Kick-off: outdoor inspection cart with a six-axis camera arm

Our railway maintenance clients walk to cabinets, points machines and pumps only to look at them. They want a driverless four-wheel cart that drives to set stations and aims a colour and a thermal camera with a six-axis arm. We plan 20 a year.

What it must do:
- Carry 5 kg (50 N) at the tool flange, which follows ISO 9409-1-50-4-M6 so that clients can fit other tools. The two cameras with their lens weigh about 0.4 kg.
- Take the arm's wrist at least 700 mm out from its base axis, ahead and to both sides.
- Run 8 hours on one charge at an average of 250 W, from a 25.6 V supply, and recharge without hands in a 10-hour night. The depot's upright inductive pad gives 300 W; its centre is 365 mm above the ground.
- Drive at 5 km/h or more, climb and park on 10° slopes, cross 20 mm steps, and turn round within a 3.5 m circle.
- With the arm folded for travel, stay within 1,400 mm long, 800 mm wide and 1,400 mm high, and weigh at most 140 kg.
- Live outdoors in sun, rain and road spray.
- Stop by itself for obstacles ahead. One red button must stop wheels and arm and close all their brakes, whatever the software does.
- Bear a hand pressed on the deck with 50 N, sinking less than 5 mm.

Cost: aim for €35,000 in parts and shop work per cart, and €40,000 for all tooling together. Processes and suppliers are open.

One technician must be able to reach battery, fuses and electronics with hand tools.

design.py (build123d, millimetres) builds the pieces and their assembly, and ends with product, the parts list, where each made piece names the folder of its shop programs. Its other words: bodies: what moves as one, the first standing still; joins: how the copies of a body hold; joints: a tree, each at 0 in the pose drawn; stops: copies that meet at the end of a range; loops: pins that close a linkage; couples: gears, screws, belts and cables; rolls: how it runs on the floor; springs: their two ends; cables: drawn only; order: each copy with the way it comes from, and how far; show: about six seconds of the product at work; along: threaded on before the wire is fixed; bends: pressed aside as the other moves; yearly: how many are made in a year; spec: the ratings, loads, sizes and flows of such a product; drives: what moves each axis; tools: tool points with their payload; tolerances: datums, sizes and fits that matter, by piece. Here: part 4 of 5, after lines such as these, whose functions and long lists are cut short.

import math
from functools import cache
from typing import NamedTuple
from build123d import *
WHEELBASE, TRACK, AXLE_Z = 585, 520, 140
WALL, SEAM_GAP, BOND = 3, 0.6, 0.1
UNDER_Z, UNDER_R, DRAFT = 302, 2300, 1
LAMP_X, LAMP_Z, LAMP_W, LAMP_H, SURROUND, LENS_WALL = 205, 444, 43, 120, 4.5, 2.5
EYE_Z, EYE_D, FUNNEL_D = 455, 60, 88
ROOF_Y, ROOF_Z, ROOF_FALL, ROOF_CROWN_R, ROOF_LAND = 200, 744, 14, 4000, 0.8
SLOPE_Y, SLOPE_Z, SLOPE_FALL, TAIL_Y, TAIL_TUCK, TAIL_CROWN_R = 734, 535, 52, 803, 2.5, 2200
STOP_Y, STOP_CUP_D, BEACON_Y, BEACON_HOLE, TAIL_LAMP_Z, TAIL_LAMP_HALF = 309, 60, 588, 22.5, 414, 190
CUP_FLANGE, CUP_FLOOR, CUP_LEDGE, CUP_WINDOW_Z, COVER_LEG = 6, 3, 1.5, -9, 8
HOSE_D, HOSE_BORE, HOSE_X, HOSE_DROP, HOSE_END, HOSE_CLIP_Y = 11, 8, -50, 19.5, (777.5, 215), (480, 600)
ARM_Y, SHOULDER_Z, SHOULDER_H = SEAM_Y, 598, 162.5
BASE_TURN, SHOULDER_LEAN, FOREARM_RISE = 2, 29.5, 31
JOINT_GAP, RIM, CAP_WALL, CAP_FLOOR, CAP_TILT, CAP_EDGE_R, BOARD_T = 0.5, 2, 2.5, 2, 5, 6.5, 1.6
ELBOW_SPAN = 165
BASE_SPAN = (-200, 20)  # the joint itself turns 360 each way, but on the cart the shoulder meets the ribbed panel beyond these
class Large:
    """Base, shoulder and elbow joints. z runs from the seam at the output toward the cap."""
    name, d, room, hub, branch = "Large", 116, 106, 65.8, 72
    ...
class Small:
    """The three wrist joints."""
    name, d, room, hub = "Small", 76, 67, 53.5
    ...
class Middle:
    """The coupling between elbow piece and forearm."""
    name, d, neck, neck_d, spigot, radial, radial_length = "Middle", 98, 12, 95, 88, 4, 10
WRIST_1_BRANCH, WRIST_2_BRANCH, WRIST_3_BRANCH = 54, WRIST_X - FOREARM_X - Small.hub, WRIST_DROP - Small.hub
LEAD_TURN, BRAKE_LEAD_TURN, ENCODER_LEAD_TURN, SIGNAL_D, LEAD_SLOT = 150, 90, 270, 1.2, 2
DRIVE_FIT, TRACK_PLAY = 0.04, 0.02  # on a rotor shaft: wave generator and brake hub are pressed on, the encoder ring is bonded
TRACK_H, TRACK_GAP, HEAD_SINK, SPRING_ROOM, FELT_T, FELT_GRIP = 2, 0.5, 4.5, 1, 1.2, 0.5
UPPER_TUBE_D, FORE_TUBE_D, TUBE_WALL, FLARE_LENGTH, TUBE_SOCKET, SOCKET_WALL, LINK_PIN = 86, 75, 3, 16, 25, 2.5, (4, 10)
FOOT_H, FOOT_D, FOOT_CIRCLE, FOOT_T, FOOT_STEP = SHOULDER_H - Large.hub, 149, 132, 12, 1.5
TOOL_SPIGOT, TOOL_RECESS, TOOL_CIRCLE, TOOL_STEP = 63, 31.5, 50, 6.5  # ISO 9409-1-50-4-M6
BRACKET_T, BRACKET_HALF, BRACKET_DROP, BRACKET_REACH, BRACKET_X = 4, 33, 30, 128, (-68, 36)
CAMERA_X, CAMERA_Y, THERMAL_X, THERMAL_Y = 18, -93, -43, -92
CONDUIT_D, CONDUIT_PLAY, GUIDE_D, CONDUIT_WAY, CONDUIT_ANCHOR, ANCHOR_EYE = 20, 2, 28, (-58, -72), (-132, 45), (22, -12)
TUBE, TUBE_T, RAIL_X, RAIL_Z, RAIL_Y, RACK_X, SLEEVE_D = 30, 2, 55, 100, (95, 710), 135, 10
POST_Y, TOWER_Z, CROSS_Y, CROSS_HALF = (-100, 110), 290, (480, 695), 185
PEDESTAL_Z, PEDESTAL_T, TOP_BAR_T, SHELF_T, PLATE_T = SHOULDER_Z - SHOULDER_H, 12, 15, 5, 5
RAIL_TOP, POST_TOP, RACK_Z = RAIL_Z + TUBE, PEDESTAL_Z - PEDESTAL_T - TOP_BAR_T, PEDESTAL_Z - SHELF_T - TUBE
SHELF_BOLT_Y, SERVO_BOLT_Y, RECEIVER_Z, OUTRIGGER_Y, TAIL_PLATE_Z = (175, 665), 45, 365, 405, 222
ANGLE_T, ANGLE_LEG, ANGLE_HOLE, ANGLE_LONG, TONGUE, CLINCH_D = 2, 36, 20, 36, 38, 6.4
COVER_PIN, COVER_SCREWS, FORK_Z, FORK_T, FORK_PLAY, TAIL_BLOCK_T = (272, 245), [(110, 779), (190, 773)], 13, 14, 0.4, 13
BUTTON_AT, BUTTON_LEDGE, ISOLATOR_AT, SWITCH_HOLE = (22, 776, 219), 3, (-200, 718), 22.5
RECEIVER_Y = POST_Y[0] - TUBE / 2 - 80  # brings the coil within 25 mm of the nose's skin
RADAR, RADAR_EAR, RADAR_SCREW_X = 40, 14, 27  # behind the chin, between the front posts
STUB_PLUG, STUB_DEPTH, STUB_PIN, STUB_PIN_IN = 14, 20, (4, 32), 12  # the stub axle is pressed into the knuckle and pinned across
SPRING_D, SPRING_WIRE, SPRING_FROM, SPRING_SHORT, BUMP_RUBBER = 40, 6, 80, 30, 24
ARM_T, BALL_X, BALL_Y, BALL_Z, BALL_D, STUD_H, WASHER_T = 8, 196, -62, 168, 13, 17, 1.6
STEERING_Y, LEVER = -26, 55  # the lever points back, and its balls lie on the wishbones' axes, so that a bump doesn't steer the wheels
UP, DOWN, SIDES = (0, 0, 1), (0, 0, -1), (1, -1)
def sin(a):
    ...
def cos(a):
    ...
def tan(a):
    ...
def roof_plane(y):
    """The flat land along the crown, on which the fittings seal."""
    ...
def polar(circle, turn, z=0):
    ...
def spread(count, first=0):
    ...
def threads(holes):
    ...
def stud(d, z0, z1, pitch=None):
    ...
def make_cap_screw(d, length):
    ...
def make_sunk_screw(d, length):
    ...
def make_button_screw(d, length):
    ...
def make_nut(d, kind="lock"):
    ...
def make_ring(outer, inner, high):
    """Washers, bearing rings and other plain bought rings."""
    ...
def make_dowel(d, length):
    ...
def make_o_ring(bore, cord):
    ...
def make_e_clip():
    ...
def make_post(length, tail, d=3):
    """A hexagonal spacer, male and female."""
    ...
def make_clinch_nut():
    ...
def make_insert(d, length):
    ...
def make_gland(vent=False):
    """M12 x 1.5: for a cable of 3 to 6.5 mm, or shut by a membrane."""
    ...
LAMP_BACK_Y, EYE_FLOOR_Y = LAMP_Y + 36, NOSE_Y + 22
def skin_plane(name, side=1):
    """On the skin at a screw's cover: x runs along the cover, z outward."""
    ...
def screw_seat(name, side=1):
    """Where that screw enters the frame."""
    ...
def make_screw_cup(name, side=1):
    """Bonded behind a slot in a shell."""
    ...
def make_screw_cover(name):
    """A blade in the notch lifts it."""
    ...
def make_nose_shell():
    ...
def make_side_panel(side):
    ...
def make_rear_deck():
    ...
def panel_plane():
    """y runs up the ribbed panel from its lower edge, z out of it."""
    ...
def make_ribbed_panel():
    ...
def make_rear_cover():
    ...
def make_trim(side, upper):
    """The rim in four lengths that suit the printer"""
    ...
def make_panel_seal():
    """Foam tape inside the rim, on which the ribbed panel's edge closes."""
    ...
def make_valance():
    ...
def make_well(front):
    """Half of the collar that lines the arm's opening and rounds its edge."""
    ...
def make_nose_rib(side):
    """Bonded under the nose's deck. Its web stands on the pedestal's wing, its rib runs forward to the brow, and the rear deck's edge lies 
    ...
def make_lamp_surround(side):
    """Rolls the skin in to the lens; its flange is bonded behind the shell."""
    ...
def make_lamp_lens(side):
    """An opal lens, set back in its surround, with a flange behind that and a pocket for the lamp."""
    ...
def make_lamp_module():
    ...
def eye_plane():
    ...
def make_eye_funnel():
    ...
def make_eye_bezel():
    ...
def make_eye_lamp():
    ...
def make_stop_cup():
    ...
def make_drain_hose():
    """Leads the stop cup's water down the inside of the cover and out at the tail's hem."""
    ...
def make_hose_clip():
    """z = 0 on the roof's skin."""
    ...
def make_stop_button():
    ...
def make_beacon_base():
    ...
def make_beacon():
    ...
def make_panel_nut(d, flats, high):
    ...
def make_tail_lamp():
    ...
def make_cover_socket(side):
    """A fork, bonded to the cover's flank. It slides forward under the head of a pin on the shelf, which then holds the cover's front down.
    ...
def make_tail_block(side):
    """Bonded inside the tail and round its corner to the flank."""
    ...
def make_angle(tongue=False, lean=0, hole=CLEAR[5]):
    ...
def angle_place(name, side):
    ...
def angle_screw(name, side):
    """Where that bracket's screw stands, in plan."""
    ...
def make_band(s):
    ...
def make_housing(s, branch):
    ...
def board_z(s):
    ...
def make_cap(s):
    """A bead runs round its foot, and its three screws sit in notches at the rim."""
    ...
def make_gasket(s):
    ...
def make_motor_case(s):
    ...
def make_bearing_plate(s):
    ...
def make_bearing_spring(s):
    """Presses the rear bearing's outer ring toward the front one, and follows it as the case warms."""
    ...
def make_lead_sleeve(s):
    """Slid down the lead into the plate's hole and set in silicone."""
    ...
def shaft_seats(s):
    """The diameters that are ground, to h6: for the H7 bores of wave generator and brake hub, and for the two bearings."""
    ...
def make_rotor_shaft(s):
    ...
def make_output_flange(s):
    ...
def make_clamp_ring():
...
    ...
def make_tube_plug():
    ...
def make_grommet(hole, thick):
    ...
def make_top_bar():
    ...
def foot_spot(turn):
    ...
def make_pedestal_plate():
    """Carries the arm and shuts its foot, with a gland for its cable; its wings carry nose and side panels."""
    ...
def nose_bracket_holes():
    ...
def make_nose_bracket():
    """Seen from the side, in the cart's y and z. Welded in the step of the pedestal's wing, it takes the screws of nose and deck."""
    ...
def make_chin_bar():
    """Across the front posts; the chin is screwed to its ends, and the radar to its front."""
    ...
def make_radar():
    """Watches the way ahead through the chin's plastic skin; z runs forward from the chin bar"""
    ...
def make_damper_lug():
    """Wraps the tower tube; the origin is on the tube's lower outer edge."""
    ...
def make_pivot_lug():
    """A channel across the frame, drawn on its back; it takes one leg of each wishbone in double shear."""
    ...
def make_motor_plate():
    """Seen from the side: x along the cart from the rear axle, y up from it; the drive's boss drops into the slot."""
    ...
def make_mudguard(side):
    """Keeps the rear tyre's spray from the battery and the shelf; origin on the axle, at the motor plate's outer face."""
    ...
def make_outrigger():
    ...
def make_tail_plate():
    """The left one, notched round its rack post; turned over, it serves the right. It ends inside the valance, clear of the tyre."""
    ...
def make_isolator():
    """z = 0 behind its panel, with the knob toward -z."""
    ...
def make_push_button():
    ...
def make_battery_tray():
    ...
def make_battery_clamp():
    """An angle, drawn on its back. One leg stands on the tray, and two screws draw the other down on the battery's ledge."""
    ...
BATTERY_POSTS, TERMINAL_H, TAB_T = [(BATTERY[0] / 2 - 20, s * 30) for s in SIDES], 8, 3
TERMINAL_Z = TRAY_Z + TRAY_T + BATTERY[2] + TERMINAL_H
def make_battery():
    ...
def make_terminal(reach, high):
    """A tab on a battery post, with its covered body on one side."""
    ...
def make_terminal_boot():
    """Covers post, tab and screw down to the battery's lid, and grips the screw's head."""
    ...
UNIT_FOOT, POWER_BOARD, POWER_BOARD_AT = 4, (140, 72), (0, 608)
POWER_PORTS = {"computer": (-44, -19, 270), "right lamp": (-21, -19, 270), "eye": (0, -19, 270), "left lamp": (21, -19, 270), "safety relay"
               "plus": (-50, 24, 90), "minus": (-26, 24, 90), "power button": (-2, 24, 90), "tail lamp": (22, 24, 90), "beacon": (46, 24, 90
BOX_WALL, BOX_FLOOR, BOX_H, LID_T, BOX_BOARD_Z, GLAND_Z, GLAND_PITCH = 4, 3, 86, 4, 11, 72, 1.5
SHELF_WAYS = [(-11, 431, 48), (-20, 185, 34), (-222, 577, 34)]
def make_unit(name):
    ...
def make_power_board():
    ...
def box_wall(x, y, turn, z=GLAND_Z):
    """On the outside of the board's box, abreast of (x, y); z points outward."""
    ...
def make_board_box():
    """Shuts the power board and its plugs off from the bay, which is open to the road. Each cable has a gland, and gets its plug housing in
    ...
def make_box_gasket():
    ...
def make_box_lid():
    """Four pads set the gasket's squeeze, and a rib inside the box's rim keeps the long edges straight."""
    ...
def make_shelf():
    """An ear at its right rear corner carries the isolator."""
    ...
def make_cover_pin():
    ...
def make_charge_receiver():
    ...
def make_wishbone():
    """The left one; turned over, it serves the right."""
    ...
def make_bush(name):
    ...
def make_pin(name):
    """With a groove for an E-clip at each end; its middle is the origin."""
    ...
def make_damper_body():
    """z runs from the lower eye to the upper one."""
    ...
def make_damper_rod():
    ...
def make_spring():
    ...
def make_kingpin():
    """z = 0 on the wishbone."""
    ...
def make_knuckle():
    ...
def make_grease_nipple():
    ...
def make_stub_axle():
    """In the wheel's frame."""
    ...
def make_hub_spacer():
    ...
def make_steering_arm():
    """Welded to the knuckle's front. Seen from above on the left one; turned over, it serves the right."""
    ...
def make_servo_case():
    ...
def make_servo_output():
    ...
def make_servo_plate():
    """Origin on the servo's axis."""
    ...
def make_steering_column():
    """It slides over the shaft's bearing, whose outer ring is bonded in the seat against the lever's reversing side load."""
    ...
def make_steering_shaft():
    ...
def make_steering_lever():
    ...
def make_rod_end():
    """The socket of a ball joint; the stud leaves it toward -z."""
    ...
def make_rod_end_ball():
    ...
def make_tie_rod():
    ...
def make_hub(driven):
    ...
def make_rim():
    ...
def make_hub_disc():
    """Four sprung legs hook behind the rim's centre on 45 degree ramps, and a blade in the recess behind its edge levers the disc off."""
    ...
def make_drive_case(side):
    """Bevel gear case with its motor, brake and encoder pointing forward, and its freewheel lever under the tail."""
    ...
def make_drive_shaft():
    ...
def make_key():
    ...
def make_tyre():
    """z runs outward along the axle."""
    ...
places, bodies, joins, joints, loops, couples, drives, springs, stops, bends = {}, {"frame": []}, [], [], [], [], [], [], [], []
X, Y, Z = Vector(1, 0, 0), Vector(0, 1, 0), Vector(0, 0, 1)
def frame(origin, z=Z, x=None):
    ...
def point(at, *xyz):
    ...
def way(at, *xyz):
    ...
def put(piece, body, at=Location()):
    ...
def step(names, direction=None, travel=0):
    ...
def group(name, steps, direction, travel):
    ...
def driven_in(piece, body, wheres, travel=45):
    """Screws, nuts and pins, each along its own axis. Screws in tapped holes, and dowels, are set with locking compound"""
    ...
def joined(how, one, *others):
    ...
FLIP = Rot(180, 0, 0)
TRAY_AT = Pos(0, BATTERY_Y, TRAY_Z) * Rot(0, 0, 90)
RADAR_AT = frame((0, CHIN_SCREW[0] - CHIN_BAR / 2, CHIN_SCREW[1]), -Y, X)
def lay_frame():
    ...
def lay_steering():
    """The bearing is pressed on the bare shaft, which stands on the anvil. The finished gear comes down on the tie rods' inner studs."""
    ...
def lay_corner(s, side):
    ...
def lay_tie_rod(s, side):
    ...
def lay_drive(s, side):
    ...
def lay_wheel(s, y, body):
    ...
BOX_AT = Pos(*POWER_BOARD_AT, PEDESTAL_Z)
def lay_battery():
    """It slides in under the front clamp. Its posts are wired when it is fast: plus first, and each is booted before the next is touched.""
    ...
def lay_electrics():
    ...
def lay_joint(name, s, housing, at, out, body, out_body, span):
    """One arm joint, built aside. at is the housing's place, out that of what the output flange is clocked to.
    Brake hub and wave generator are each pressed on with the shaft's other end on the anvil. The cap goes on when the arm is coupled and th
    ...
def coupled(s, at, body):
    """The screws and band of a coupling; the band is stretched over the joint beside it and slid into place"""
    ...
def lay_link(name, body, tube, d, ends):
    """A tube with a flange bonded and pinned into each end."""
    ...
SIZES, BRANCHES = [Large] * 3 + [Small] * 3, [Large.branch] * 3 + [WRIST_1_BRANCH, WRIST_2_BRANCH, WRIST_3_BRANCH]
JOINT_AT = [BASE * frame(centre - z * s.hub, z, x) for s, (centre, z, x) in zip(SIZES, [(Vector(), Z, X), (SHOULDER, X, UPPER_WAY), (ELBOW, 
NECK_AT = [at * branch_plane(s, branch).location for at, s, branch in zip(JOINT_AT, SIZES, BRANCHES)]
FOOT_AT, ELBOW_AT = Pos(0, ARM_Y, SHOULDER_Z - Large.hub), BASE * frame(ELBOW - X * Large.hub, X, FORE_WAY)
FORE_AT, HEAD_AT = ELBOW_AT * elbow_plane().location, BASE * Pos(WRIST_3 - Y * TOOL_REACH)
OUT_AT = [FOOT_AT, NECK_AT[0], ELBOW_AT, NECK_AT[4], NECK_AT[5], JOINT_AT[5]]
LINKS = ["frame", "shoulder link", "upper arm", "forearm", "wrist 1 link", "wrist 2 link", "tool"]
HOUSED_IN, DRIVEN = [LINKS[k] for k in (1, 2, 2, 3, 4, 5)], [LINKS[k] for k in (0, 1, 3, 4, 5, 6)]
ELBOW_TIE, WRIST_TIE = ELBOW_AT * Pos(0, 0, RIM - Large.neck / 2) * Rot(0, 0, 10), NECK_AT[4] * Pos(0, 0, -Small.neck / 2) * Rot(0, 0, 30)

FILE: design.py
def lay_arm():
    names, housings = ["base", "shoulder", "elbow", "wrist 1", "wrist 2", "wrist 3"], ["Large housing"] * 3 + ["Wrist 1 housing", "Wrist 2 housing", "Wrist 3 housing"]
    elbow_bend = 90 + SHOULDER_LEAN - FOREARM_RISE
    spans = [BASE_SPAN, (-360, 360), (-ELBOW_SPAN - elbow_bend, ELBOW_SPAN - elbow_bend), *[(-360, 360)] * 3]
    built = [lay_joint(*args) for args in zip(names, SIZES, housings, JOINT_AT, OUT_AT, HOUSED_IN, DRIVEN, spans)]
    fit = lambda made, at, sign: [made, step("@" + made["group"], way(at, 0, 0, sign), 40)]
    upper = lay_link("upper tube", LINKS[2], "Upper arm tube", UPPER_TUBE_D, [("Upper arm flange", Large, at) for at in NECK_AT[1:3]])
    fore = lay_link("forearm tube", LINKS[3], "Forearm tube", FORE_TUBE_D, [("Forearm flange", Middle, FORE_AT), ("Wrist flange", Small, NECK_AT[3])])
    steps = [step([joined("press", put("Dowel 8x20", "frame", Pos(*foot_spot(t), PEDESTAL_Z - 10)), "Pedestal plate-1") for t in (0, 180)], UP, 30),
             step(put("Large seal", "frame", Pos(0, ARM_Y, PEDESTAL_Z + FOOT_STEP / 2)), UP, 40), step(put("Foot", "frame", FOOT_AT), UP, 40),
             *driven_in("Screw M8x25", "frame", [Pos(*foot_spot(t), PEDESTAL_Z + FOOT_T) for t in spread(4, 45)]),
             *fit(built[0][0], FOOT_AT, 1), *coupled(Large, FOOT_AT, LINKS[0]), *fit(built[1][0], NECK_AT[0], 1), *coupled(Large, NECK_AT[0], LINKS[1]),
             *fit(upper, NECK_AT[1], 1), *coupled(Large, NECK_AT[1], LINKS[2]), *fit(built[2][0], NECK_AT[2], -1), *coupled(Large, NECK_AT[2], LINKS[2]),
             step(put("Elbow piece", LINKS[3], ELBOW_AT), way(ELBOW_AT, 0, 0, -1), 40), *coupled(Large, ELBOW_AT, LINKS[3]),
             *fit(fore, FORE_AT, 1), *coupled(Middle, FORE_AT, LINKS[3]), *fit(built[3][0], NECK_AT[3], -1), *coupled(Small, NECK_AT[3], LINKS[3]),
             *fit(built[4][0], NECK_AT[4], -1), *coupled(Small, NECK_AT[4], LINKS[4]), *fit(built[5][0], NECK_AT[5], -1), *coupled(Small, NECK_AT[5], LINKS[5])]
    tool, ahead = LINKS[6], way(HEAD_AT, 0, -1, 0)
    flange, table = put("Tool flange", tool, JOINT_AT[5]), HEAD_AT * Pos(0, 0, -BRACKET_DROP)
    camera, socket = table * Pos(CAMERA_X, CAMERA_Y, 0), JOINT_AT[5] * frame((Small.d / 2, 0, SOCKET_Z), X)
    return [*steps, step(flange, ahead, 30), *coupled(Small, JOINT_AT[5], tool), *driven_in("Tool socket", tool, [socket], 20), *driven_in("Socket cap", tool, [socket], 20),
            *[item for _, _, closing in built for item in closing],
            step(joined("press", put("Dowel 6x10", tool, HEAD_AT * frame((0, 6, TOOL_CIRCLE / 2), -Y)), flange), ahead, 20), step(put("Camera bracket", tool, HEAD_AT), ahead, 30),
            *driven_in("Screw M6x12", tool, [HEAD_AT * frame(h.at, -Y) for h in camera_bracket_holes()[:4]], 30),
            step([put("Camera", tool, camera), put("Thermal camera", tool, table * Pos(THERMAL_X, THERMAL_Y, 0)), *[put("Lead clamp", tool, table * Pos(x, y)) for x, y in LEAD_CLAMPS]], UP, 50),
            *driven_in("Sunk screw M4x10", tool, [table * Pos(x, y, -BRACKET_T) * FLIP for x, y in THERMAL_FEET + LEAD_CLAMPS], 20),
            *driven_in("Screw M4x10", tool, [table * Pos(x, y, -BRACKET_T) * FLIP for x, y in CAMERA_FEET], 20), *driven_in("Lens", tool, [camera * frame((0, -21, 21), -Y, Z)], 20),
            {"put": [joined("tie", put("Elbow tie", LINKS[3], ELBOW_TIE), "Large band-5"), joined("tie", put("Wrist tie", LINKS[4], WRIST_TIE), "Small band-2")], "in_place": "tied"}]


def lay_shells():
    bonded = lambda piece, shell, direction, at=Location(), travel=40: step(joined("glue", put(piece, "frame", at), shell), direction, travel)
    brackets = lambda piece, shell, names, sides=SIDES: [bonded(piece, shell, -s * X, angle_place(name, s), 20) for name in names for s in sides]
    screws = lambda name, z, sides=SIDES, turn=Location(), kind="Screw M5x8": driven_in(kind, "frame", [Pos(*angle_screw(name, s), z) * turn for s in sides], 25)
    top, steps = PEDESTAL_Z + ANGLE_T, []

    def cupped(shell, names):
        """The cups that are bonded into a shell, and the screws and covers that follow once it is on."""
        cups, fixings = [], []
        for name in names:
            for s, side in zip(SIDES, ("Left", "Right")):
                skin = skin_plane(name, s)
                cup = joined("glue", put({"chin": f"{side} chin cup", "deck": "Deck cup"}.get(name, "Nose cup"), "frame", skin.location), shell)
                cups.append(step(cup, -s * X, 20))
                fixings += [*driven_in("Button screw M5x8", "frame", [frame(screw_seat(name, s) + s * X * CUP_FLOOR, s * X)], 25),
                            step(joined("snap", put("Chin cover" if name == "chin" else "Screw cover", "frame", skin.location), cup), skin.z_dir, 20)]
        return cups, fixings

    for s, side in zip(SIDES, ("Left", "Right")):
        panel = put(f"{side} side panel", "frame")
        steps += [*group(f"{side} side", [step(panel), *brackets("Shell bracket", panel, ("side front", "side rear", "side low"), [s])], s * X, 200),
                  *screws("side front", top, [s]), *screws("side rear", top, [s], kind="Button screw M5x8"), *screws("side low", RAIL_TOP - ANGLE_T, [s], FLIP)]

    nose, eye = put("Nose shell", "frame"), eye_plane().location
    cups, fixings = cupped(nose, ("upper", "lower", "chin"))
    parts = [step(nose), *cups, bonded("Eye funnel", nose, Y, travel=280), bonded("Front well", nose, DOWN, travel=20),
             bonded("Eye bezel", "Eye funnel-1", -Y, eye), bonded("Eye lamp", "Eye funnel-1", -Y, eye, 60)]
    for s, side in zip(SIDES, ("Left", "Right")):
        parts += [bonded(f"{side} lamp surround", nose, Y), bonded(f"{side} lamp lens", f"{side} lamp surround-1", Y),
                  bonded("Lamp module", f"{side} lamp lens-1", Y, frame((s * LAMP_X, LAMP_BACK_Y, LAMP_Z), -Y, X), 20)]
    parts += [{"put": [joined("glue", put(f"{side} nose rib", "frame"), nose)], "path": [[0, 0, -5], [0, 260, 0]]} for side in ("Left", "Right")]
    steps += [*group("nose", parts, -Y, 300), *fixings]

    valance = put("Valance", "frame")
    parts = [step(valance)]
    for s in SIDES:
        at = angle_place("valance", s)
        bracket = joined("glue", put("Valance bracket", "frame", at), valance)
        parts += group(bracket.lower(), [step(bracket), step(joined("press", put("Clinch nut M5", "frame", at * Pos(-ANGLE_HOLE, 0, ANGLE_T)), bracket), DOWN, 10)], -s * X, 20)
    steps += [*group("valance", parts, Y, 100), *screws("valance", TAIL_PLATE_Z + PLATE_T, kind="Screw M5x12")]

    deck = put("Rear deck", "frame")
    cups, fixings = cupped(deck, ["deck"])
    parts = [step(deck), *cups, *brackets("Deck bracket", deck, ["deck"]), bonded("Rear well", deck, DOWN), bonded("Ribbed panel", deck, panel_plane().z_dir, panel_plane().location)]
    steps += [{"group": "deck", "steps": parts}, {"put": ["@deck"], "path": [[0, 6, 5.5], [0, 76, 0.5], [0, 20, 110], [0, 600, 0]]}, *screws("deck", top), *fixings,
              *driven_in("Cover pin", "frame", [Pos(s * COVER_PIN[0], COVER_PIN[1], PEDESTAL_Z) for s in SIDES], 20)]

    cover, stop, beacon = put("Rear cover", "frame", Rot(-ROOF_FALL, 0, 0)), roof_plane(STOP_Y).location, roof_plane(BEACON_Y).location
    out, z = roof_plane(0).z_dir, TAIL_PLATE_Z + PLATE_T
    tail = []
    for s, side, button in zip(SIDES, ("Left", "Right"), ("Reset button", "Power button")):
        block_, seat = joined("glue", put(f"{side} tail block", "frame"), cover), Pos(s * BUTTON_AT[0], *BUTTON_AT[1:])
        # The knurled inserts are set hot
        inserts = [joined("press", put("Insert M5", "frame", Pos(s * x, y, z) * FLIP), block_) for x, y in COVER_SCREWS]
        tail += group(f"{side} tail", [step(block_), step(inserts, DOWN, 15), step(put(button, "frame", seat * FLIP), DOWN, 50), step(put("Panel nut", "frame", seat * Pos(0, 0, BUTTON_LEDGE)), UP, 50)], -Y, 80)
    parts = [step(cover), *[bonded(f"{side} {part} trim", cover, -s * X if part == "lower" else Vector(0, -cos(ROOF_FALL), sin(ROOF_FALL) - 0.1).normalized()) for part in ("upper", "lower") for s, side in zip(SIDES, ("Left", "Right"))],
             step(joined("glue", put("Panel seal", "frame"), "Left upper trim-1", "Right upper trim-1"), -out, 40),
             *[bonded(f"{side} cover socket", cover, -s * X) for s, side in zip(SIDES, ("Left", "Right"))],
             *tail, bonded("Tail lamp", cover, Y), bonded("Stop cup", cover, -out, stop), step(put("Stop button", "frame", stop * Pos(0, 0, -22)), out, 70), step(put("Panel nut", "frame", stop * Pos(0, 0, -30)), -out, 45),
             step(put("Beacon base", "frame", beacon), out, 30), step(put("Beacon", "frame", beacon), out, 40), step(put("Panel nut", "frame", beacon * Pos(0, 0, -WALL - 5)), -out, 25),
             *[bonded("Hose clip", cover, -out, roof_plane(y).location * Pos(HOSE_X, 0)) for y in HOSE_CLIP_Y], {"put": [joined("glue", put("Drain hose", "frame"), "Stop cup-1")], "in_place": "threaded"}]
    closing = [*group("cover", parts, Y, 800), *driven_in("Screw M5x12", "frame", [Pos(s * x, y, TAIL_PLATE_Z) * FLIP for s in SIDES for x, y in COVER_SCREWS], 25)]
    return steps, closing


def lay_out():
    named, receiver = list(zip(SIDES, ("left", "right"))), frame((0, RECEIVER_Y, RECEIVER_Z), -Y, X)
    coil = [step(put("Charge receiver", "frame", receiver)), *driven_in("Spacer M6x80", "frame", [frame((s * RAIL_X, RECEIVER_Y, RECEIVER_Z), Y) for s in SIDES], 20)]
    steps = [*lay_frame(), *group("receiver", coil, -Y, 40), *driven_in("Screw M6x40", "frame", [frame((s * RAIL_X, POST_Y[0] + TUBE / 2, RECEIVER_Z), Y) for s in SIDES], 50),
             step(put("Radar", "frame", RADAR_AT), -Y, 50), *driven_in("Screw M4x10", "frame", [RADAR_AT * Pos(s * RADAR_SCREW_X, 0, UNIT_FOOT) for s in SIDES])]
    for lay in (lay_corner, lay_tie_rod, lay_drive):
        for s, side in named:
            steps += lay(s, side)
    steps += [*lay_steering(), *lay_electrics(), *lay_arm(), *lay_battery()]
    shells, closing = lay_shells()
    return [*steps, *shells, *[item for end, y in (("front", 0), ("rear", WHEELBASE)) for s, side in named for item in lay_wheel(s, y, f"{side} {end} wheel")], *closing]


order = lay_out()


# ---------------------------------------------------------------- wiring
# Rails
#   25.6 V, 125 A fuse on the battery's post: isolator, two contactors in series, then the wheel driver (2 x 40 A) and the 48 V converter (25 A); 16 mm2
# 48 V: converter to arm controller, whose output has a 15 A fuse, the controller slows a move that would draw over 12 A (570 W), so the motors' ratings don't add up.
#       From there joint to joint with the CAN pair, each pole on two thin-walled PTFE wires and two contacts: to the elbow 18 AWG on Micro-Fit 3.0 (2 x 8.5 A),
#       then 22 AWG on Pico-Lock (2 x 5 A), behind a 10 A fuse in a holder on the elbow's board, under its cap. Three wrists at rated power and the tool socket draw 8.2 A.
#       Each joint's board makes its own 12 V and 3.3 V and chops 24 V for its brake. Braking lifts the bus toward its limit of 55 V:
#       all bridges have 100 V transistors, and each large board has three 68 uF 80 V capacitors for the ripple current.
#   25.6 V, 10 A fuse on the battery's post: the isolator's second pole, then the power board; 1.5 mm2. There: main transistor, safety relay and coils (2 A fuse), lamps (2 A fuse), and the 12 V converter
#   12 V, 5 A fuse: converter back to the power board, then the computer (40 W, with the cameras and the wheel driver's logic) and through it the radar (2 W)
#   29 V, 10 A, 15 A fuse on the battery's post: charge receiver to battery
# Drivers
#   Each arm motor, brake and encoder head: its joint's board, by three leads with keyed plugs; the large motors' are MR30 (15 A, for 12 A rated and 14 A peak).
# Tool socket, capped: 48 V through a 2 A fuse, and CAN, from the last joint's board
#   The arm's CAN pair ends in 120 ohm in the arm controller and on wrist 3's board, the only one whose solder jumper is closed.
#   Radar: 12 V and CAN from the computer, in one cable. The computer stops the cart for whatever stands in its way, and only creeps backward, onto the charger, or when the radar is silent.
#   Wheel motors with their encoders, and the steering servo: the wheel driver. The computer commands it and the arm controller.
#   Wheel brakes: the wheel driver's brake outputs, each through a contact of the safety relay and on a cable of its own from there.
#   Lamps and the contactors' coils: the computer's six contacts work the power board's transistors.
# On and off: the right button under the middle of the tail's hem works the power board's main transistor; off, both contactors are open. The isolator under the cover is for service.
# Stop button: its two contacts hold the safety relay. Of the relay's six contacts, two feed the contactors' coils, two the torque-off channels of arm controller and wheel driver,
#   and one each the feeds of the two wheel brakes.
#   It comes in again only on the left button under the hem, and only if the mirror contacts show both contactors open.
# Precharge: the computer closes the first contactor, and 15 ohm across the second charge some 10 mF in 1 s. 48 V converter, wheel driver's bridges and servo port are enabled only by
#   the second contactor's auxiliary contact, and draw 20 mA until then, so it closes on 0.3 V. If the wheel driver doesn't report 95 % after 2 s, the computer opens the first again.
cables = []
RED, GREY_CABLE = "red plastic", "grey plastic"


def cable(d, *stretches, finish="black rubber"):
    """Each stretch is a body and the corners on it; every corner is rounded to over three diameters."""
    route = [(body, Vector(corner)) for body, *corners in stretches for corner in corners]
    legs = [(b - a).normalized() for (_, a), (_, b) in zip(route, route[1:])]
    through = []
    for (body, corner), before, after in zip(route, [legs[0], *legs], [*legs, legs[-1]]):
        reach = 3.1 * d * tan(before.get_angle(after) / 2)
        ends = [(corner - before * reach, before), (corner + after * reach, after)] if reach > 0.2 else [(corner, after)]
        through += [[body, list(at), list(along)] for at, along in ends]
    cables.append({"d": d, "finish": finish, "through": through})


def joint_port(k, through_tube):
    """From a bus socket on joint k's board down its tube, or round its motor into the branch."""
    s, at = SIZES[k], JOINT_AT[k]
    z, side = board_z(s) + BOARD_T + s.plug_z, s.case_d / 2 + s.cable_d / 2 + 1
    corners = [(-s.tube_port, 0, z), (0, 0, z), (0, 0, s.plate_z)] if through_tube else [(s.branch_port, 0, z), (side, 0, z), (side, 0, s.hub), (BRANCHES[k] - 4, 0, s.hub)]
    return [HOUSED_IN[k], *[point(at, *corner) for corner in corners]]


def backward(stretch):
    return [stretch[0], *stretch[:0:-1]]


def wire_arm():
    under = PEDESTAL_Z - 40
    outlet = [point(JOINT_AT[2], *corner) for corner in [(*WRIST_PORT, board_z(Large) + BOARD_T + Small.plug_z), (0, 0, board_z(Large) + BOARD_T + Small.plug_z), (0, 0, Large.plate_z)]]
    cable(Large.cable_d, ["frame", (30, 232, 465), (30, 205, 465), (-17, 185, 465), (-17, 185, under), (0, ARM_Y, under), FOOT_AT.position], backward(joint_port(0, True)))
    cable(Large.cable_d, joint_port(0, False), backward(joint_port(1, True)))
    cable(Large.cable_d, joint_port(1, False), backward(joint_port(2, False)))
    cable(Small.cable_d, [LINKS[2], *outlet], [LINKS[3], point(ELBOW_AT, 0, 0, -40), point(ELBOW_AT, 25, 0, -ELBOW_DROP)], backward(joint_port(3, False)))
    for k in (3, 4):
        cable(Small.cable_d, joint_port(k, True), backward(joint_port(k + 1, False)))
    cable(Small.cable_d, joint_port(5, True), [LINKS[6], point(JOINT_AT[5], 0, 0, SOCKET_Z), point(JOINT_AT[5], Small.d / 2 - 9, 0, SOCKET_Z)])
    for s, at, body in zip(SIZES, JOINT_AT, HOUSED_IN):
        z = board_z(s) + BOARD_T + s.plug_z
        starts = {"motor": [polar(2 * s.lead_r, LEAD_TURN, s.stator_top)], "encoder": [(*lead_ways(s)["encoder"][0], s.encoder_top)],
                  "brake": [polar(d, BRAKE_LEAD_TURN, s.brake_z + 8) for d in (s.brake_d, s.brake_d + 10)]}
        for name, (hole, socket, d) in lead_ways(s).items():
            cable(d, [body, *[point(at, *corner) for corner in [*starts[name], (*hole, z), (*socket, z)]]], finish=RED if name == "motor" else GREY_CABLE)


def wire_cameras():
    """The conduit slides in its guide and in both ties, and draws up to 400 mm from a loop under pedestal and shelf. 
    Its 1670 mm reach round the housings at any turn of the base, with the elbow from folded to straight, wrists 1 and 2 a quarter turn and wrist 3 half a turn each way."""
    def free_run(route):
        return [[body, list(at), list(Vector(along).normalized())] for body, at, along in route]

    elbow, wrist = ((point(tie, tie_loop(s), 0, 0), way(tie, 0, -1, 0)) for tie, s in ((ELBOW_TIE, Large), (WRIST_TIE, Small)))
    x, y, z = CONDUIT_ANCHOR[0] + ANCHOR_EYE[0], CONDUIT_ANCHOR[1] - 12, PEDESTAL_Z - PEDESTAL_T + ANCHOR_EYE[1]
    end, droop, low = Vector(-85, -19, 50), (0.2, 0.3, -1), 355
    cable(CONDUIT_D, ["frame", (x, y, z), (x, 300, z), (-240, 300, low), (-240, CONDUIT_WAY[1], low), (*CONDUIT_WAY, low), (*CONDUIT_WAY, PEDESTAL_Z + 8)])
    cables[-1]["through"] += free_run([("frame", (-50, -72, 510), (0.3, 0, 1)), ("frame", (-12, -74, 590), (0.47, 0, 1)), ("upper arm", (32, -64, 690), (0.36, 0.25, 1)), ("upper arm", (64, -14, 808), (0.25, 0.5, 1)),
                                     ("upper arm", (80, 70, 900), (0, 1, 0.7)), ("forearm", *elbow), ("forearm", (52, 142, 1090), (-0.3, -0.6, 1)), ("forearm", (28, 36, 1176), (0.1, -1, 0.45)),
                                     ("wrist 1 link", *wrist), ("wrist 1 link", (63, -215, 1218), (-0.15, -1, -0.8)), ("tool", point(HEAD_AT, *end), droop)])
    bows = [[((-50, -16, 14), (1, -0.1, -0.6)), ((0, -20, -1), (1, -0.15, -0.15))], [((-62, -16, 10), (1, -0.2, -0.9))]]
    for (plug_x, plug_y), bow, dx, finish in zip(CAMERA_PLUGS, bows, (3, -3), ("black rubber", "white plastic")):
        route = [(end + (dx, 0, 0), droop), *bow, *[((plug_x, y_, PLUG_H - BRACKET_DROP), -Y) for y_ in (LEAD_CLAMP_Y + 4, plug_y)]]
        cables.append({"d": LEAD_D, "finish": finish, "through": free_run([("tool", point(HEAD_AT, *at), way(HEAD_AT, *along)) for at, along in route])})
    cable(8, ["frame", (x, y, z), (x, 5, z), (-56, 5, 385), (-52, 50, 385), (-30, 85, 385), (-30, 185, 385), (-30, 185, 470), (-48, 217, 470), (-48, 235, 470)])


def power_port(name, beyond=45):
    """From a socket of the power board up and out through its gland, to a corner beyond the wall of the box."""
    x, y, _ = POWER_PORTS[name]
    return [point(BOX_AT, x, y, BOX_BOARD_Z + BOARD_T + 7), point(BOX_AT, x, y, GLAND_Z), point(BOX_AT * box_wall(*POWER_PORTS[name]).location, 0, 0, beyond)]


def wire_cart():
    run = lambda d, *corners, **more: cable(d, ["frame", *corners], **more)
    post, under, high = TERMINAL_Z + 12, PEDESTAL_Z - 32, PEDESTAL_Z + GLAND_Z
    (plus, y, _), (minus, _, _) = [point(TRAY_AT, *spot, 0) for spot in BATTERY_POSTS]
    through = lambda dx, dy, *heights, way_=0: [(SHELF_WAYS[way_][0] + dx, SHELF_WAYS[way_][1] + dy, z) for z in heights]
    isolator = lambda dx, dy, low: [(ISOLATOR_AT[0] + dx, ISOLATOR_AT[1] + dy, z) for z in (PEDESTAL_Z - SHELF_T - 50, low)]
    run(8, *isolator(10, -8, 330), (-190, y - 60, 330), (-105, y - 42, 330), (-105, y - 42, post), (plus - 12, y - 42, post), finish=RED)
    run(3, *isolator(10, 10, 360), (-97, y + 18, 360), (-97, y - 24, post), (plus - 12, y - 24, post), finish=RED)
    run(8, *isolator(-10, -8, 350), *through(5, 7, 350, 465, way_=2), (-210, 617, 465), finish=RED)
    run(3, *isolator(-10, 10, 345), (-100, 745, 345), (-100, 730, 480), *power_port("plus")[::-1], finish=RED)
    run(8, (minus - 5, y - 44, post), (minus - 5, 500, post), *through(10, 4, post, 465), (-60, 460, 465), (-90, 460, 465))
    run(3, *power_port("minus"), (-26, 698, 470), (0, 698, 440), (0, 698, 410), (0, y - 30, post), (minus - 12, y - 30, post))
    run(8, (-170, 642, 478), (-150, 642, 478), finish=RED)
    run(8, (-142, 617, 462), (-142, 540, 462), finish=RED)
    for x in (-108, -104):
        run(2, (x, 586, 446), (x, 617, 446), finish=RED)
    run(8, (-138, 650, 495.5), (-138, 650, 525), (-110, 500, 525), (62, 500, 525), (62, 535, 470), (90, 535, 470), finish=RED)
    run(8, (-90, 530, 452), (-70, 530, 452), (-45, 556, 452), (90, 556, 452))
    run(10, (155, 455, 460), (155, 408, 460))
    # Enable lines from the second contactor to wheel driver and 48 V converter
    run(3, (-128, 617, 462), (-128, 540, 462), finish=GREY_CABLE)
    run(3, (-106, 617, 466), (-106, 556, 466), (90, 556, 466), finish=GREY_CABLE)
    run(3, *power_port("contactor 1", 116), (-195, 642, high), (-195, 642, 495.5))
    run(3, *power_port("contactor 2", 40), (-119, 621, 495.5))
    run(5, *power_port("safety relay", 40), (44, 523, 485.5))
    run(6, *power_port("converter", 70), (165, 640, high), (165, 640, 465.5))
    run(6, *power_port("computer", 100), (-70, 420, high), (-70, 410, 465), (-70, 385, 465))
    # From the safety relay: torque off to the arm controller; torque off and both brake feeds to the wheel driver; a cable to each wheel's brake
    run(4, (36, 473, 470), (36, 408, 470))
    run(6, (-48, 505, 455), (-90, 505, 455))
    for s, x, dx, dy in ((1, 20, 15, -5), (-1, -15, -4, 18)):
        run(4, (x, 473, 479), *through(dx, dy, 479, 393), (s * (CROSS_HALF - 44), 445, 393), (s * (CROSS_HALF - 44), 445, AXLE_Z + 68 + 42))
    run(5, (-35, 300, 465), (17.5, 300, 465), finish=GREY_CABLE)
    run(5, (-155, 385, 455), (-155, 440, 455), finish=GREY_CABLE)
    # What the cover carries has a loop, so that the cover slides back until the plugs can be reached; the relay's cables dip before they enter it.
    run(4, (48, 490, 478), (72, 480, 466), (72, 430, 466), (72, 430, 545), (70, 560, 590), (0, 330, 600), point(roof_plane(STOP_Y).location, 0, 0, -90), point(roof_plane(STOP_Y).location, 0, 0, -62))
    run(3, *power_port("beacon", 36), (46, 680, 545), (20, 380, 552), (40, 380, 570), point(roof_plane(BEACON_Y).location, 0, 0, -50), point(roof_plane(BEACON_Y).location, 0, 0, -16))
    run(3, *power_port("tail lamp", 50), (200, 703, high), (200, 725, 480), (0, 745, 470), (0, 765, TAIL_LAMP_Z), (0, TAIL_Y, TAIL_LAMP_Z))
    button = lambda s: [(s * 230, 762, 400), (s * 230, 762, 320), (s * BUTTON_AT[0], BUTTON_AT[1] - 14, 320), *[(s * BUTTON_AT[0], BUTTON_AT[1], BUTTON_AT[2] + z) for z in (65, 40)]]
    run(3, *power_port("power button", 60), (-75, 715, 490), (-85, 755, 470), (-230, 755, 455), *button(-1))
    run(3, (48, 505, 470), (78, 505, 460), (78, 505, 535), (112, 570, 535), (112, 700, 535), (112, 730, 505), (112, 758, 440), *button(1))
    for name, x, ends in (("left lamp", 8, [(LAMP_X, -40, under), (LAMP_X, -140, LAMP_Z), (LAMP_X, LAMP_BACK_Y, LAMP_Z)]), ("right lamp", -8, [(-100, -45, under), (-LAMP_X, -140, LAMP_Z), (-LAMP_X, LAMP_BACK_Y, LAMP_Z)]),
                          ("eye", 0, [(120, -50, under), (120, -160, 440), (0, -175, EYE_Z), (0, EYE_FLOOR_Y + 22, EYE_Z)])):
        run(4, *power_port(name, 70), *through(x, -12, high, under), (x + 10, 60, under), *ends, finish=GREY_CABLE)
    for s in SIDES:
        end = (s * (CROSS_HALF - 44), WHEELBASE - 165, AXLE_Z + 68 + 42)
        run(8, (5 * s - 206, 540, 462), *through(5 * s, -5, 462, 330, way_=2), (10 * s - 190, 330 - 20 * s, 330 + 6 * s), (end[0], 330 - 20 * s, 330 + 6 * s), (*end[:2], 300), end)
    run(6, (-90, 485, 470), (-66, 485, 485), *through(-12, 6, 485, 378), (-23, 380, 378), (0, 130, 378), (0, STEERING_Y + 32, 378), finish=GREY_CABLE)
    outlet, beside = point(RADAR_AT, 0, RADAR / 2, RADAR / 2), RAIL_X - TUBE / 2 - 3
    run(5, outlet, outlet + Z * 35, (beside, outlet.Y, 300), (beside, 130, 300), *through(0, 8, 340, 485, way_=1), (-75, 195, 485), (-75, 235, 485), finish=GREY_CABLE)
    for s, x, end, finish in ((-1, plus, y - 64, RED), (1, minus + 6, y - 44, "black rubber")):
        run(4, (s * 85, RECEIVER_Y, post), (s * 85, -140, post), (s * 100, -110, post), (s * 100, end - 140, post), (x, end - 50, post), (x, end, post), finish=finish)


wire_arm()
wire_cameras()
wire_cart()


def copies(piece, shape):
    return [at * shape for at in places[piece]]


if __name__ == "__main__":
    assembly = Compound(children=[
        *copies("Nose shell", make_nose_shell()),  # Nose shell
        *copies("Left side panel", make_side_panel(1)),  # Left side panel
        *copies("Left upper trim", make_trim(1, True)),  # Left upper trim
        *copies("Left lower trim", make_trim(1, False)),  # Left lower trim
        *copies("Left lamp lens", make_lamp_lens(1)),  # Left lamp lens
        *copies("Left lamp surround", make_lamp_surround(1)),  # Left lamp surround
        *copies("Left nose rib", make_nose_rib(1)),  # Left nose rib
        *copies("Left cover socket", make_cover_socket(1)),  # Left cover socket
        *copies("Right side panel", make_side_panel(-1)),  # Right side panel
        *copies("Right upper trim", make_trim(-1, True)),  # Right upper trim
        *copies("Right lower trim", make_trim(-1, False)),  # Right lower trim
        *copies("Right lamp lens", make_lamp_lens(-1)),  # Right lamp lens
        *copies("Right lamp surround", make_lamp_surround(-1)),  # Right lamp surround
        *copies("Right nose rib", make_nose_rib(-1)),  # Right nose rib
        *copies("Right cover socket", make_cover_socket(-1)),  # Right cover socket
        *copies("Rear deck", make_rear_deck()),  # Rear deck
        *copies("Ribbed panel", make_ribbed_panel()),  # Ribbed panel
        *copies("Rear cover", make_rear_cover()),  # Rear cover
        *copies("Valance", make_valance()),  # Valance
        *copies("Front well", make_well(True)),  # Front well
        *copies("Rear well", make_well(False)),  # Rear well
        *copies("Eye funnel", make_eye_funnel()),  # Eye funnel
        *copies("Eye bezel", make_eye_bezel()),  # Eye bezel
        *copies("Stop cup", make_stop_cup()),  # Stop cup
        *copies("Left tail block", make_tail_block(1)),  # Left tail block
        *copies("Right tail block", make_tail_block(-1)),  # Right tail block
        *copies("Hub disc", make_hub_disc()),  # Hub disc
        *copies("Shell bracket", make_angle()),  # Shell bracket
        *copies("Nose bracket", make_nose_bracket()),  # Nose bracket
        *copies("Deck bracket", make_angle(True, DRAFT)),  # Deck bracket
        *copies("Valance bracket", make_angle(hole=CLINCH_D)),  # Valance bracket
        *copies("Nose cup", make_screw_cup("upper")),  # Nose cup
        *copies("Deck cup", make_screw_cup("deck")),  # Deck cup
        *copies("Left chin cup", make_screw_cup("chin")),  # Left chin cup
        *copies("Right chin cup", make_screw_cup("chin", -1)),  # Right chin cup
        *copies("Screw cover", make_screw_cover("upper")),  # Screw cover
        *copies("Chin cover", make_screw_cover("chin")),  # Chin cover
        *copies("Panel seal", make_panel_seal()),  # Panel seal
        *copies("Drain hose", make_drain_hose()),  # Drain hose
        *copies("Hose clip", make_hose_clip()),  # Hose clip
        *copies("Cover pin", make_cover_pin()),  # Cover pin
        *copies("Lamp module", make_lamp_module()),  # Lamp module
        *copies("Eye lamp", make_eye_lamp()),  # Eye lamp
        *copies("Tail lamp", make_tail_lamp()),  # Tail lamp
        *copies("Stop button", make_stop_button()),  # Stop button
        *copies("Beacon base", make_beacon_base()),  # Beacon base
        *copies("Beacon", make_beacon()),  # Beacon
        *copies("Tube plug", make_tube_plug()),  # Tube plug
        *copies("Conduit guide", make_conduit_guide()),  # Conduit guide
        *copies("Conduit clamp", make_conduit_clamp()),  # Conduit clamp
        *copies("Grommet 34", make_grommet(34, SHELF_T)),  # Grommet 34
        *copies("Grommet 48", make_grommet(48, SHELF_T)),  # Grommet 48
        *copies("Large lead sleeve", make_lead_sleeve(Large)),  # Large lead sleeve
        *copies("Small lead sleeve", make_lead_sleeve(Small)),  # Small lead sleeve
        *copies("Terminal fuses", make_terminal(64, 24)),  # Terminal fuses
        *copies("Minus terminal", make_terminal(44, 20)),  # Minus terminal
        *copies("Plus boot", make_terminal_boot()),  # Plus boot
        *copies("Minus boot", make_terminal_boot()),  # Minus boot
        *copies("Panel nut", make_panel_nut(22, 27, 5)),  # Panel nut
        *copies("Rail", make_frame_tube("Rail")),  # Rail
        *copies("Rail tie", make_frame_tube("Rail tie")),  # Rail tie
        *copies("Front post", make_frame_tube("Front post")),  # Front post
        *copies("Rear post", make_frame_tube("Rear post")),  # Rear post
        *copies("Tower tube", make_frame_tube("Tower tube")),  # Tower tube
        *copies("Cross tube", make_frame_tube("Cross tube")),  # Cross tube
        *copies("Rack post", make_frame_tube("Rack post")),  # Rack post
        *copies("Rack rail", make_frame_tube("Rack rail")),  # Rack rail
        *copies("Top bar", make_top_bar()),  # Top bar
        *copies("Chin bar", make_chin_bar()),  # Chin bar
        *copies("Pedestal plate", make_pedestal_plate()),  # Pedestal plate
        *copies("Damper lug", make_damper_lug()),  # Damper lug
        *copies("Motor plate", make_motor_plate()),  # Motor plate
        *copies("Left mudguard", make_mudguard(1)),  # Left mudguard
        *copies("Right mudguard", make_mudguard(-1)),  # Right mudguard
        *copies("Outrigger", make_outrigger()),  # Outrigger
        *copies("Tail plate", make_tail_plate()),  # Tail plate
        *copies("Battery tray", make_battery_tray()),  # Battery tray
        *copies("Battery clamp", make_battery_clamp()),  # Battery clamp
        *copies("Servo plate", make_servo_plate()),  # Servo plate
        *copies("Shelf", make_shelf()),  # Shelf

        *copies("Battery", make_battery()),  # Battery
        *copies("Charge receiver", make_charge_receiver()),  # Charge receiver
        *copies("Radar", make_radar()),  # Radar
        *copies("Arm controller", make_unit("Arm controller")),  # Arm controller
        *copies("Computer", make_unit("Computer")),  # Computer
        *copies("Wheel driver", make_unit("Wheel driver")),  # Wheel driver
        *copies("48 V converter", make_unit("48 V converter")),  # 48 V converter
        *copies("12 V converter", make_unit("12 V converter")),  # 12 V converter
        *copies("Contactor", make_unit("Contactor")),  # Contactor
        *copies("Precharge resistor", make_unit("Precharge resistor")),  # Precharge resistor
        *copies("Safety relay", make_unit("Safety relay")),  # Safety relay
        *copies("Isolator", make_isolator()),  # Isolator
        *copies("Reset button", make_push_button()),  # Reset button
        *copies("Power button", make_push_button()),  # Power button
        *copies("Power board", make_power_board()),  # Power board
        *copies("Board box", make_board_box()),  # Board box
        *copies("Box lid", make_box_lid()),  # Box lid
        *copies("Box gasket", make_box_gasket()),  # Box gasket
        *copies("Gland M12", make_gland()),  # Gland M12
        *copies("Vent M12", make_gland(vent=True)),  # Vent M12
        *copies("Gland nut", make_panel_nut(12, 15, 3)),  # Gland nut
        *copies("Pivot lug", make_pivot_lug()),  # Pivot lug
        *copies("Crush sleeve", make_crush_sleeve()),  # Crush sleeve
        *copies("Wishbone", make_wishbone()),  # Wishbone
        *copies("Knuckle", make_knuckle()),  # Knuckle
        *copies("Steering arm", make_steering_arm()),  # Steering arm
        *copies("Pivot bush", make_bush("Pivot bush")),  # Pivot bush
        *copies("Kingpin bush", make_bush("Kingpin bush")),  # Kingpin bush
        *copies("Wishbone pin", make_pin("Wishbone pin")),  # Wishbone pin
        *copies("Upper damper pin", make_pin("Upper damper pin")),  # Upper damper pin
        *copies("Lower damper pin", make_pin("Lower damper pin")),  # Lower damper pin
        *copies("Kingpin", make_kingpin()),  # Kingpin
        *copies("Grease nipple", make_grease_nipple()),  # Grease nipple
        *copies("Stub axle", make_stub_axle()),  # Stub axle
        *copies("Hub spacer", make_hub_spacer()),  # Hub spacer
        *copies("Damper body", make_damper_body()),  # Damper body
        *copies("Damper rod", make_damper_rod()),  # Damper rod
        *copies("Bump rubber", make_ring(22, 10, BUMP_RUBBER)),  # Bump rubber
        *copies("Coil spring", make_spring()),  # Coil spring
        *copies("Steering column", make_steering_column()),  # Steering column
        *copies("Steering shaft", make_steering_shaft()),  # Steering shaft
        *copies("Steering lever", make_steering_lever()),  # Steering lever
        *copies("Servo case", make_servo_case()),  # Servo case
        *copies("Servo output", make_servo_output()),  # Servo output
        *copies("Tie rod", make_tie_rod()),  # Tie rod
        *copies("Rod end", make_rod_end()),  # Rod end
        *copies("Rod end ball", make_rod_end_ball()),  # Rod end ball
        *copies("Left-hand rod end", make_rod_end()),  # Left-hand rod end
        *copies("Left-hand rod end ball", make_rod_end_ball()),  # Left-hand rod end ball
        *copies("Front hub", make_hub(False)),  # Front hub
        *copies("Rear hub", make_hub(True)),  # Rear hub
        *copies("Rim", make_rim()),  # Rim
        *copies("Tyre", make_tyre()),  # Tyre
        *copies("Left drive case", make_drive_case(1)),  # Left drive case
        *copies("Left drive shaft", make_drive_shaft()),  # Left drive shaft
        *copies("Right drive case", make_drive_case(-1)),  # Right drive case
        *copies("Right drive shaft", make_drive_shaft()),  # Right drive shaft
        *copies("Key", make_key()),  # Key
        *copies("Foot", make_foot()),  # Foot
        *copies("Large housing", make_housing(Large, Large.branch)),  # Large housing
        *copies("Wrist 1 housing", make_housing(Small, WRIST_1_BRANCH)),  # Wrist 1 housing
        *copies("Wrist 2 housing", make_housing(Small, WRIST_2_BRANCH)),  # Wrist 2 housing
        *copies("Wrist 3 housing", make_housing(Small, WRIST_3_BRANCH)),  # Wrist 3 housing
        *copies("Elbow piece", make_elbow()),  # Elbow piece
        *copies("Upper arm tube", make_link_tube(Large, UPPER_TUBE_D, UPPER_TUBE)),  # Upper arm tube
        *copies("Forearm tube", make_link_tube(Middle, FORE_TUBE_D, FORE_TUBE)),  # Forearm tube
        *copies("Upper arm flange", make_tube_flange(Large, UPPER_TUBE_D)),  # Upper arm flange
        *copies("Forearm flange", make_tube_flange(Middle, FORE_TUBE_D)),  # Forearm flange
        *copies("Wrist flange", make_tube_flange(Small, FORE_TUBE_D)),  # Wrist flange
        *copies("Tool flange", make_tool_flange()),  # Tool flange
        *copies("Camera bracket", make_camera_bracket()),  # Camera bracket
        *copies("Tool socket", make_tool_socket()),  # Tool socket
        *copies("Socket cap", make_socket_cap()),  # Socket cap
        *copies("Camera", make_camera()),  # Camera
        *copies("Lens", make_lens()),  # Lens
        *copies("Thermal camera", make_thermal_camera()),  # Thermal camera
        *copies("Elbow tie", make_conduit_tie(Large)),  # Elbow tie
        *copies("Wrist tie", make_conduit_tie(Small)),  # Wrist tie
        *copies("Lead clamp", make_lead_clamp()),  # Lead clamp
        *copies("Large band", make_band(Large)),  # Large band
        *copies("Middle band", make_band(Middle)),  # Middle band
        *copies("Small band", make_band(Small)),  # Small band
        *copies("Large motor case", make_motor_case(Large)),  # Large motor case
        *copies("Large bearing plate", make_bearing_plate(Large)),  # Large bearing plate
        *copies("Large rotor shaft", make_rotor_shaft(Large)),  # Large rotor shaft
        *copies("Large output flange", make_output_flange(Large)),  # Large output flange
        *copies("Clamp ring", make_clamp_ring()),  # Clamp ring
        *copies("Large cable tube", make_cable_tube(Large)),  # Large cable tube
        *copies("Large cap", make_cap(Large)),  # Large cap
        *copies("Large gasket", make_gasket(Large)),  # Large gasket
        *copies("Large driver board", make_joint_board(Large)),  # Large driver board
        *copies("Large stator", make_stator(Large)),  # Large stator
        *copies("Large rotor", make_rotor(Large)),  # Large rotor
        *copies("Large wave generator", make_wave_generator(Large)),  # Large wave generator
        *copies("Large flexspline", make_flexspline(Large)),  # Large flexspline
        *copies("Large circular spline", make_circular_spline(Large)),  # Large circular spline
        *copies("Large output bearing inner", make_inner_ring(Large)),  # Large output bearing inner
        *copies("Large output bearing outer", make_outer_ring(Large)),  # Large output bearing outer
        *copies("Large brake", make_brake(Large)),  # Large brake
        *copies("Large brake disc", make_brake_disc(Large)),  # Large brake disc
        *copies("Large encoder head", make_encoder_head(Large)),  # Large encoder head
        *copies("Large motor track", make_ring(Large.track_d, shaft_seats(Large)[0] + TRACK_PLAY, TRACK_H)),  # Large motor track
        *copies("Large output track", make_output_track(Large)),  # Large output track
        *copies("Large bearing inner", make_ring(28.8, 25, 7)),  # Large bearing inner
        *copies("Large bearing outer", make_ring(37, 29.3, 7)),  # Large bearing outer
        *copies("Large bearing spring", make_bearing_spring(Large)),  # Large bearing spring
        *copies("Large tube bearing inner", make_ring(19.8, 17, 4)),  # Large tube bearing inner
        *copies("Large tube bearing outer", make_ring(23, 20.2, 4)),  # Large tube bearing outer
        *copies("Large seal", make_o_ring(106, 2)),  # Large seal
        *copies("Large felt ring", make_ring(Large.bearing[0] - 1, Large.tube_d - FELT_GRIP, FELT_T)),  # Large felt ring
        *copies("Small motor case", make_motor_case(Small)),  # Small motor case
        *copies("Small bearing plate", make_bearing_plate(Small)),  # Small bearing plate
        *copies("Small rotor shaft", make_rotor_shaft(Small)),  # Small rotor shaft
        *copies("Small output flange", make_output_flange(Small)),  # Small output flange
        *copies("Small cable tube", make_cable_tube(Small)),  # Small cable tube
        *copies("Small cap", make_cap(Small)),  # Small cap
        *copies("Small gasket", make_gasket(Small)),  # Small gasket
        *copies("Small driver board", make_joint_board(Small)),  # Small driver board
        *copies("Small stator", make_stator(Small)),  # Small stator
        *copies("Small rotor", make_rotor(Small)),  # Small rotor
        *copies("Small wave generator", make_wave_generator(Small)),  # Small wave generator
        *copies("Small flexspline", make_flexspline(Small)),  # Small flexspline
        *copies("Small circular spline", make_circular_spline(Small)),  # Small circular spline
        *copies("Small output bearing inner", make_inner_ring(Small)),  # Small output bearing inner
        *copies("Small output bearing outer", make_outer_ring(Small)),  # Small output bearing outer
        *copies("Small brake", make_brake(Small)),  # Small brake
        *copies("Small brake disc", make_brake_disc(Small)),  # Small brake disc
        *copies("Small encoder head", make_encoder_head(Small)),  # Small encoder head
        *copies("Small motor track", make_ring(Small.track_d, shaft_seats(Small)[0] + TRACK_PLAY, TRACK_H)),  # Small motor track
        *copies("Small output track", make_output_track(Small)),  # Small output track
        *copies("Small bearing inner", make_ring(19.9, 17, 5)),  # Small bearing inner
        *copies("Small bearing outer", make_ring(26, 20.4, 5)),  # Small bearing outer
        *copies("Small bearing spring", make_bearing_spring(Small)),  # Small bearing spring
        *copies("Small tube bearing inner", make_ring(12.3, 10, 4)),  # Small tube bearing inner
        *copies("Small tube bearing outer", make_ring(15, 12.7, 4)),  # Small tube bearing outer
        *copies("Small seal", make_o_ring(67, 1.5)),  # Small seal
        *copies("Small felt ring", make_ring(Small.bearing[0] - 1, Small.tube_d - FELT_GRIP, FELT_T)),  # Small felt ring
        *copies("Bearing 6003 inner", make_ring(22.8, 17, 10)),  # Bearing 6003 inner
        *copies("Bearing 6003 outer", make_ring(35, 23.3, 10)),  # Bearing 6003 outer
        *copies("Button screw M3x6", make_button_screw(3, 6)),  # Button screw M3x6
        *copies("Button screw M5x8", make_button_screw(5, 8)),  # Button screw M5x8
        *copies("Dowel 3x8", make_dowel(3, 8)),  # Dowel 3x8
        *copies("Dowel 4x10", make_dowel(4, 10)),  # Dowel 4x10
        *copies("Dowel 4x32", make_dowel(*STUB_PIN)),  # Dowel 4x32
        *copies("Dowel 5x22", make_dowel(5, 22)),  # Dowel 5x22
        *copies("Dowel 6x10", make_dowel(6, 10)),  # Dowel 6x10
        *copies("Dowel 8x20", make_dowel(8, 20)),  # Dowel 8x20
        *copies("Dowel 10x30", make_dowel(10, 30)),  # Dowel 10x30
        *copies("Lock nut M6", make_nut(6)),  # Lock nut M6
        *copies("Lock nut M8", make_nut(8)),  # Lock nut M8
        *copies("Lock nut M12", make_nut(12)),  # Lock nut M12
        *copies("Screw M3x20", make_cap_screw(3, 20)),  # Screw M3x20
        *copies("Screw M3x25", make_cap_screw(3, 25)),  # Screw M3x25
        *copies("Screw M4x8", make_cap_screw(4, 8)),  # Screw M4x8
        *copies("Screw M4x10", make_cap_screw(4, 10)),  # Screw M4x10
        *copies("Screw M4x25", make_cap_screw(4, 25)),  # Screw M4x25
        *copies("Screw M4x30", make_cap_screw(4, 30)),  # Screw M4x30
        *copies("Screw M5x8", make_cap_screw(5, 8)),  # Screw M5x8
        *copies("Screw M5x12", make_cap_screw(5, 12)),  # Screw M5x12
        *copies("Screw M5x20", make_cap_screw(5, 20)),  # Screw M5x20
        *copies("Screw M5x30", make_cap_screw(5, 30)),  # Screw M5x30
        *copies("Screw M6x12", make_cap_screw(6, 12)),  # Screw M6x12
        *copies("Screw M6x40", make_cap_screw(6, 40)),  # Screw M6x40
        *copies("Screw M6x45", make_cap_screw(6, 45)),  # Screw M6x45
        *copies("Screw M8x12", make_cap_screw(8, 12)),  # Screw M8x12
        *copies("Screw M8x16", make_cap_screw(8, 16)),  # Screw M8x16
        *copies("Screw M8x20", make_cap_screw(8, 20)),  # Screw M8x20
        *copies("Screw M8x25", make_cap_screw(8, 25)),  # Screw M8x25
        *copies("Screw M2.5x20", make_cap_screw(2.5, 20)),  # Screw M2.5x20
        *copies("Spacer M3x6", make_post(6, 6)),  # Spacer M3x6
        *copies("Spacer M3x12", make_post(12, 6)),  # Spacer M3x12
        *copies("Spacer M3x25", make_post(25, 12)),  # Spacer M3x25
        *copies("Sunk screw M3x8", make_sunk_screw(3, 8)),  # Sunk screw M3x8
        *copies("Sunk screw M4x10", make_sunk_screw(4, 10)),  # Sunk screw M4x10
        *copies("Thin nut M8", make_nut(8, "thin")),  # Thin nut M8
        *copies("Left-hand nut M8", make_nut(8, "thin")),  # Left-hand nut M8
        *copies("Small washer M12", make_ring(20, 13, 2)),  # Small washer M12
        *copies("Washer M12", make_ring(24, 13, 2.5)),  # Washer M12
        *copies("Wide washer M6", make_ring(18, 6.4, WASHER_T)),  # Wide washer M6
        *copies("Spacer M6x80", make_post(80, 10, 6)),  # Spacer M6x80
        *copies("Cap screw", make_button_screw(3, 6)),  # Cap screw
        *copies("E-clip", make_e_clip()),  # E-clip
        *copies("Insert M3", make_insert(3, 6)),  # Insert M3
        *copies("Insert M5", make_insert(5, 8)),  # Insert M5
        *copies("Clinch nut M5", make_clinch_nut()),  # Clinch nut M5
    ])


def made(material, finish, **more):
    return {"material": material, "finish": finish, **more}


def bought(name, finish=None, grams=None, **more):
    return {"bought": name, **({"finish": finish, "grams": grams} if finish else {}), **more}


def folder(piece):
    return piece.lower().replace(" ", "_")


YELLOW, BLUE, GREY, BLACK = "#f7d417 paint", "#14246e paint", "#9a9a9e paint", "black paint"
LARGE_MOTOR, SMALL_MOTOR = "frameless brushless motor 74 x 30, 48 V 570 W, 1.8 N m", "frameless brushless motor 41 x 20, 48 V 80 W, 0.25 N m"
LARGE_REDUCER, SMALL_REDUCER = (f"strain wave reducer, hat type, size {size}, 100:1, with crossed-roller bearing" for size in (25, 14))
LARGE_BRAKE, SMALL_BRAKE = "spring-applied brake 64, 24 V 8 W, 1.6 N m", "spring-applied brake 39, 24 V 5 W, 0.3 N m"
# 300 W at 3650 rpm is 0.78 N m, and 21 N m at the wheel
LEFT_DRIVE, RIGHT_DRIVE = (f"{hand} wheel gear motor 24 V 300 W, helical-bevel 32:1, 85 % efficient, with spring brake, freewheel lever and encoder, IP65" for hand in ("left", "right"))
SERVO = "geared steering servo 24 V 40 W, 30 N m, with overload clutch and absolute sensor on its output, IP65"
DAMPER = "scooter coil-over damper, 210 between eyes, 32 stroke, with bump rubber and a preloaded spring of 40 N/mm"
WHEEL = "scooter wheel, pneumatic tyre 280 x 72 on a 6 inch steel rim"
LEFT_JOINT, RIGHT_JOINT = (f"sealed rod end with ball stud M8, {hand}-hand female thread, 30 degrees of swing" for hand in ("left", "right"))

AT_RIDE_HEIGHT = {"left damper": 0, "right damper": 0}

pieces = {
    "Nose shell": made("ASA", YELLOW),
    "Left side panel": made("ASA", YELLOW),
    "Left upper trim": made("PA12", BLUE),
    "Left lower trim": made("PA12", BLUE),
    "Left lamp lens": made("PA12", "white plastic"),
    "Left lamp surround": made("PA12", YELLOW),
    "Left nose rib": made("PA12", "grey plastic"),
    "Left cover socket": made("PA12", "grey plastic"),
    "Right side panel": made("ASA", YELLOW),
    "Right upper trim": made("PA12", BLUE),
    "Right lower trim": made("PA12", BLUE),
    "Right lamp lens": made("PA12", "white plastic"),
    "Right lamp surround": made("PA12", YELLOW),
    "Right nose rib": made("PA12", "grey plastic"),
    "Right cover socket": made("PA12", "grey plastic"),
    "Rear deck": made("ASA", YELLOW),
    "Ribbed panel": made("ASA", YELLOW),
    "Rear cover": made("ASA", YELLOW),
    "Valance": made("ASA", YELLOW),
    "Front well": made("PA12", YELLOW),
    "Rear well": made("PA12", YELLOW),
    "Eye funnel": made("PA12", YELLOW),
    "Eye bezel": made("PA12", BLACK),
    "Stop cup": made("PA12", YELLOW),
    "Left tail block": made("PA12", "grey plastic"),
    "Right tail block": made("PA12", "grey plastic"),
    "Hub disc": made("PA12", YELLOW),
    "Shell bracket": made("aluminium 5052-H32", "aluminium"),
    "Nose bracket": made("mild steel S235", BLACK, threads=threads(nose_bracket_holes())),
    "Deck bracket": made("aluminium 5052-H32", "aluminium"),
    "Valance bracket": made("aluminium 5052-H32", "aluminium"),
    "Nose cup": made("PA12", "grey plastic"),
    "Deck cup": made("PA12", "grey plastic"),
    "Left chin cup": made("PA12", "grey plastic"),
    "Right chin cup": made("PA12", "grey plastic"),
    "Screw cover": made("PA12", YELLOW),
    "Chin cover": made("PA12", YELLOW),
    "Panel seal": bought("self-adhesive foam tape 12 x 6, closed-cell EPDM", "black rubber", 9, material="foam"),
    "Drain hose": bought("soft PVC hose 11 x 8", "black rubber", 46, material="PVC", flexible=True),
    "Hose clip": bought("self-adhesive stand-off clip for an 11 mm hose", "black plastic", 2),
    "Cover pin": made("stainless steel 303", "stainless steel", threads=[stud(6, -1.6, -8)]),
    "Lamp module": bought("LED lamp module, white, 24 V 3 W", "white plastic", 20),
    "Eye lamp": bought("LED status lamp 48, green, 24 V 1 W", "#a8e68c plastic", 40),
    "Tail lamp": bought("LED tail light bar 380, red, 24 V 3 W", "#8c1410 plastic", 85),
    "Stop button": bought("emergency stop button 22 with its panel seal, two break contacts, 24 V 3 A", "red plastic", 45, threads=[stud(22, 0, -14, 1.5)]),
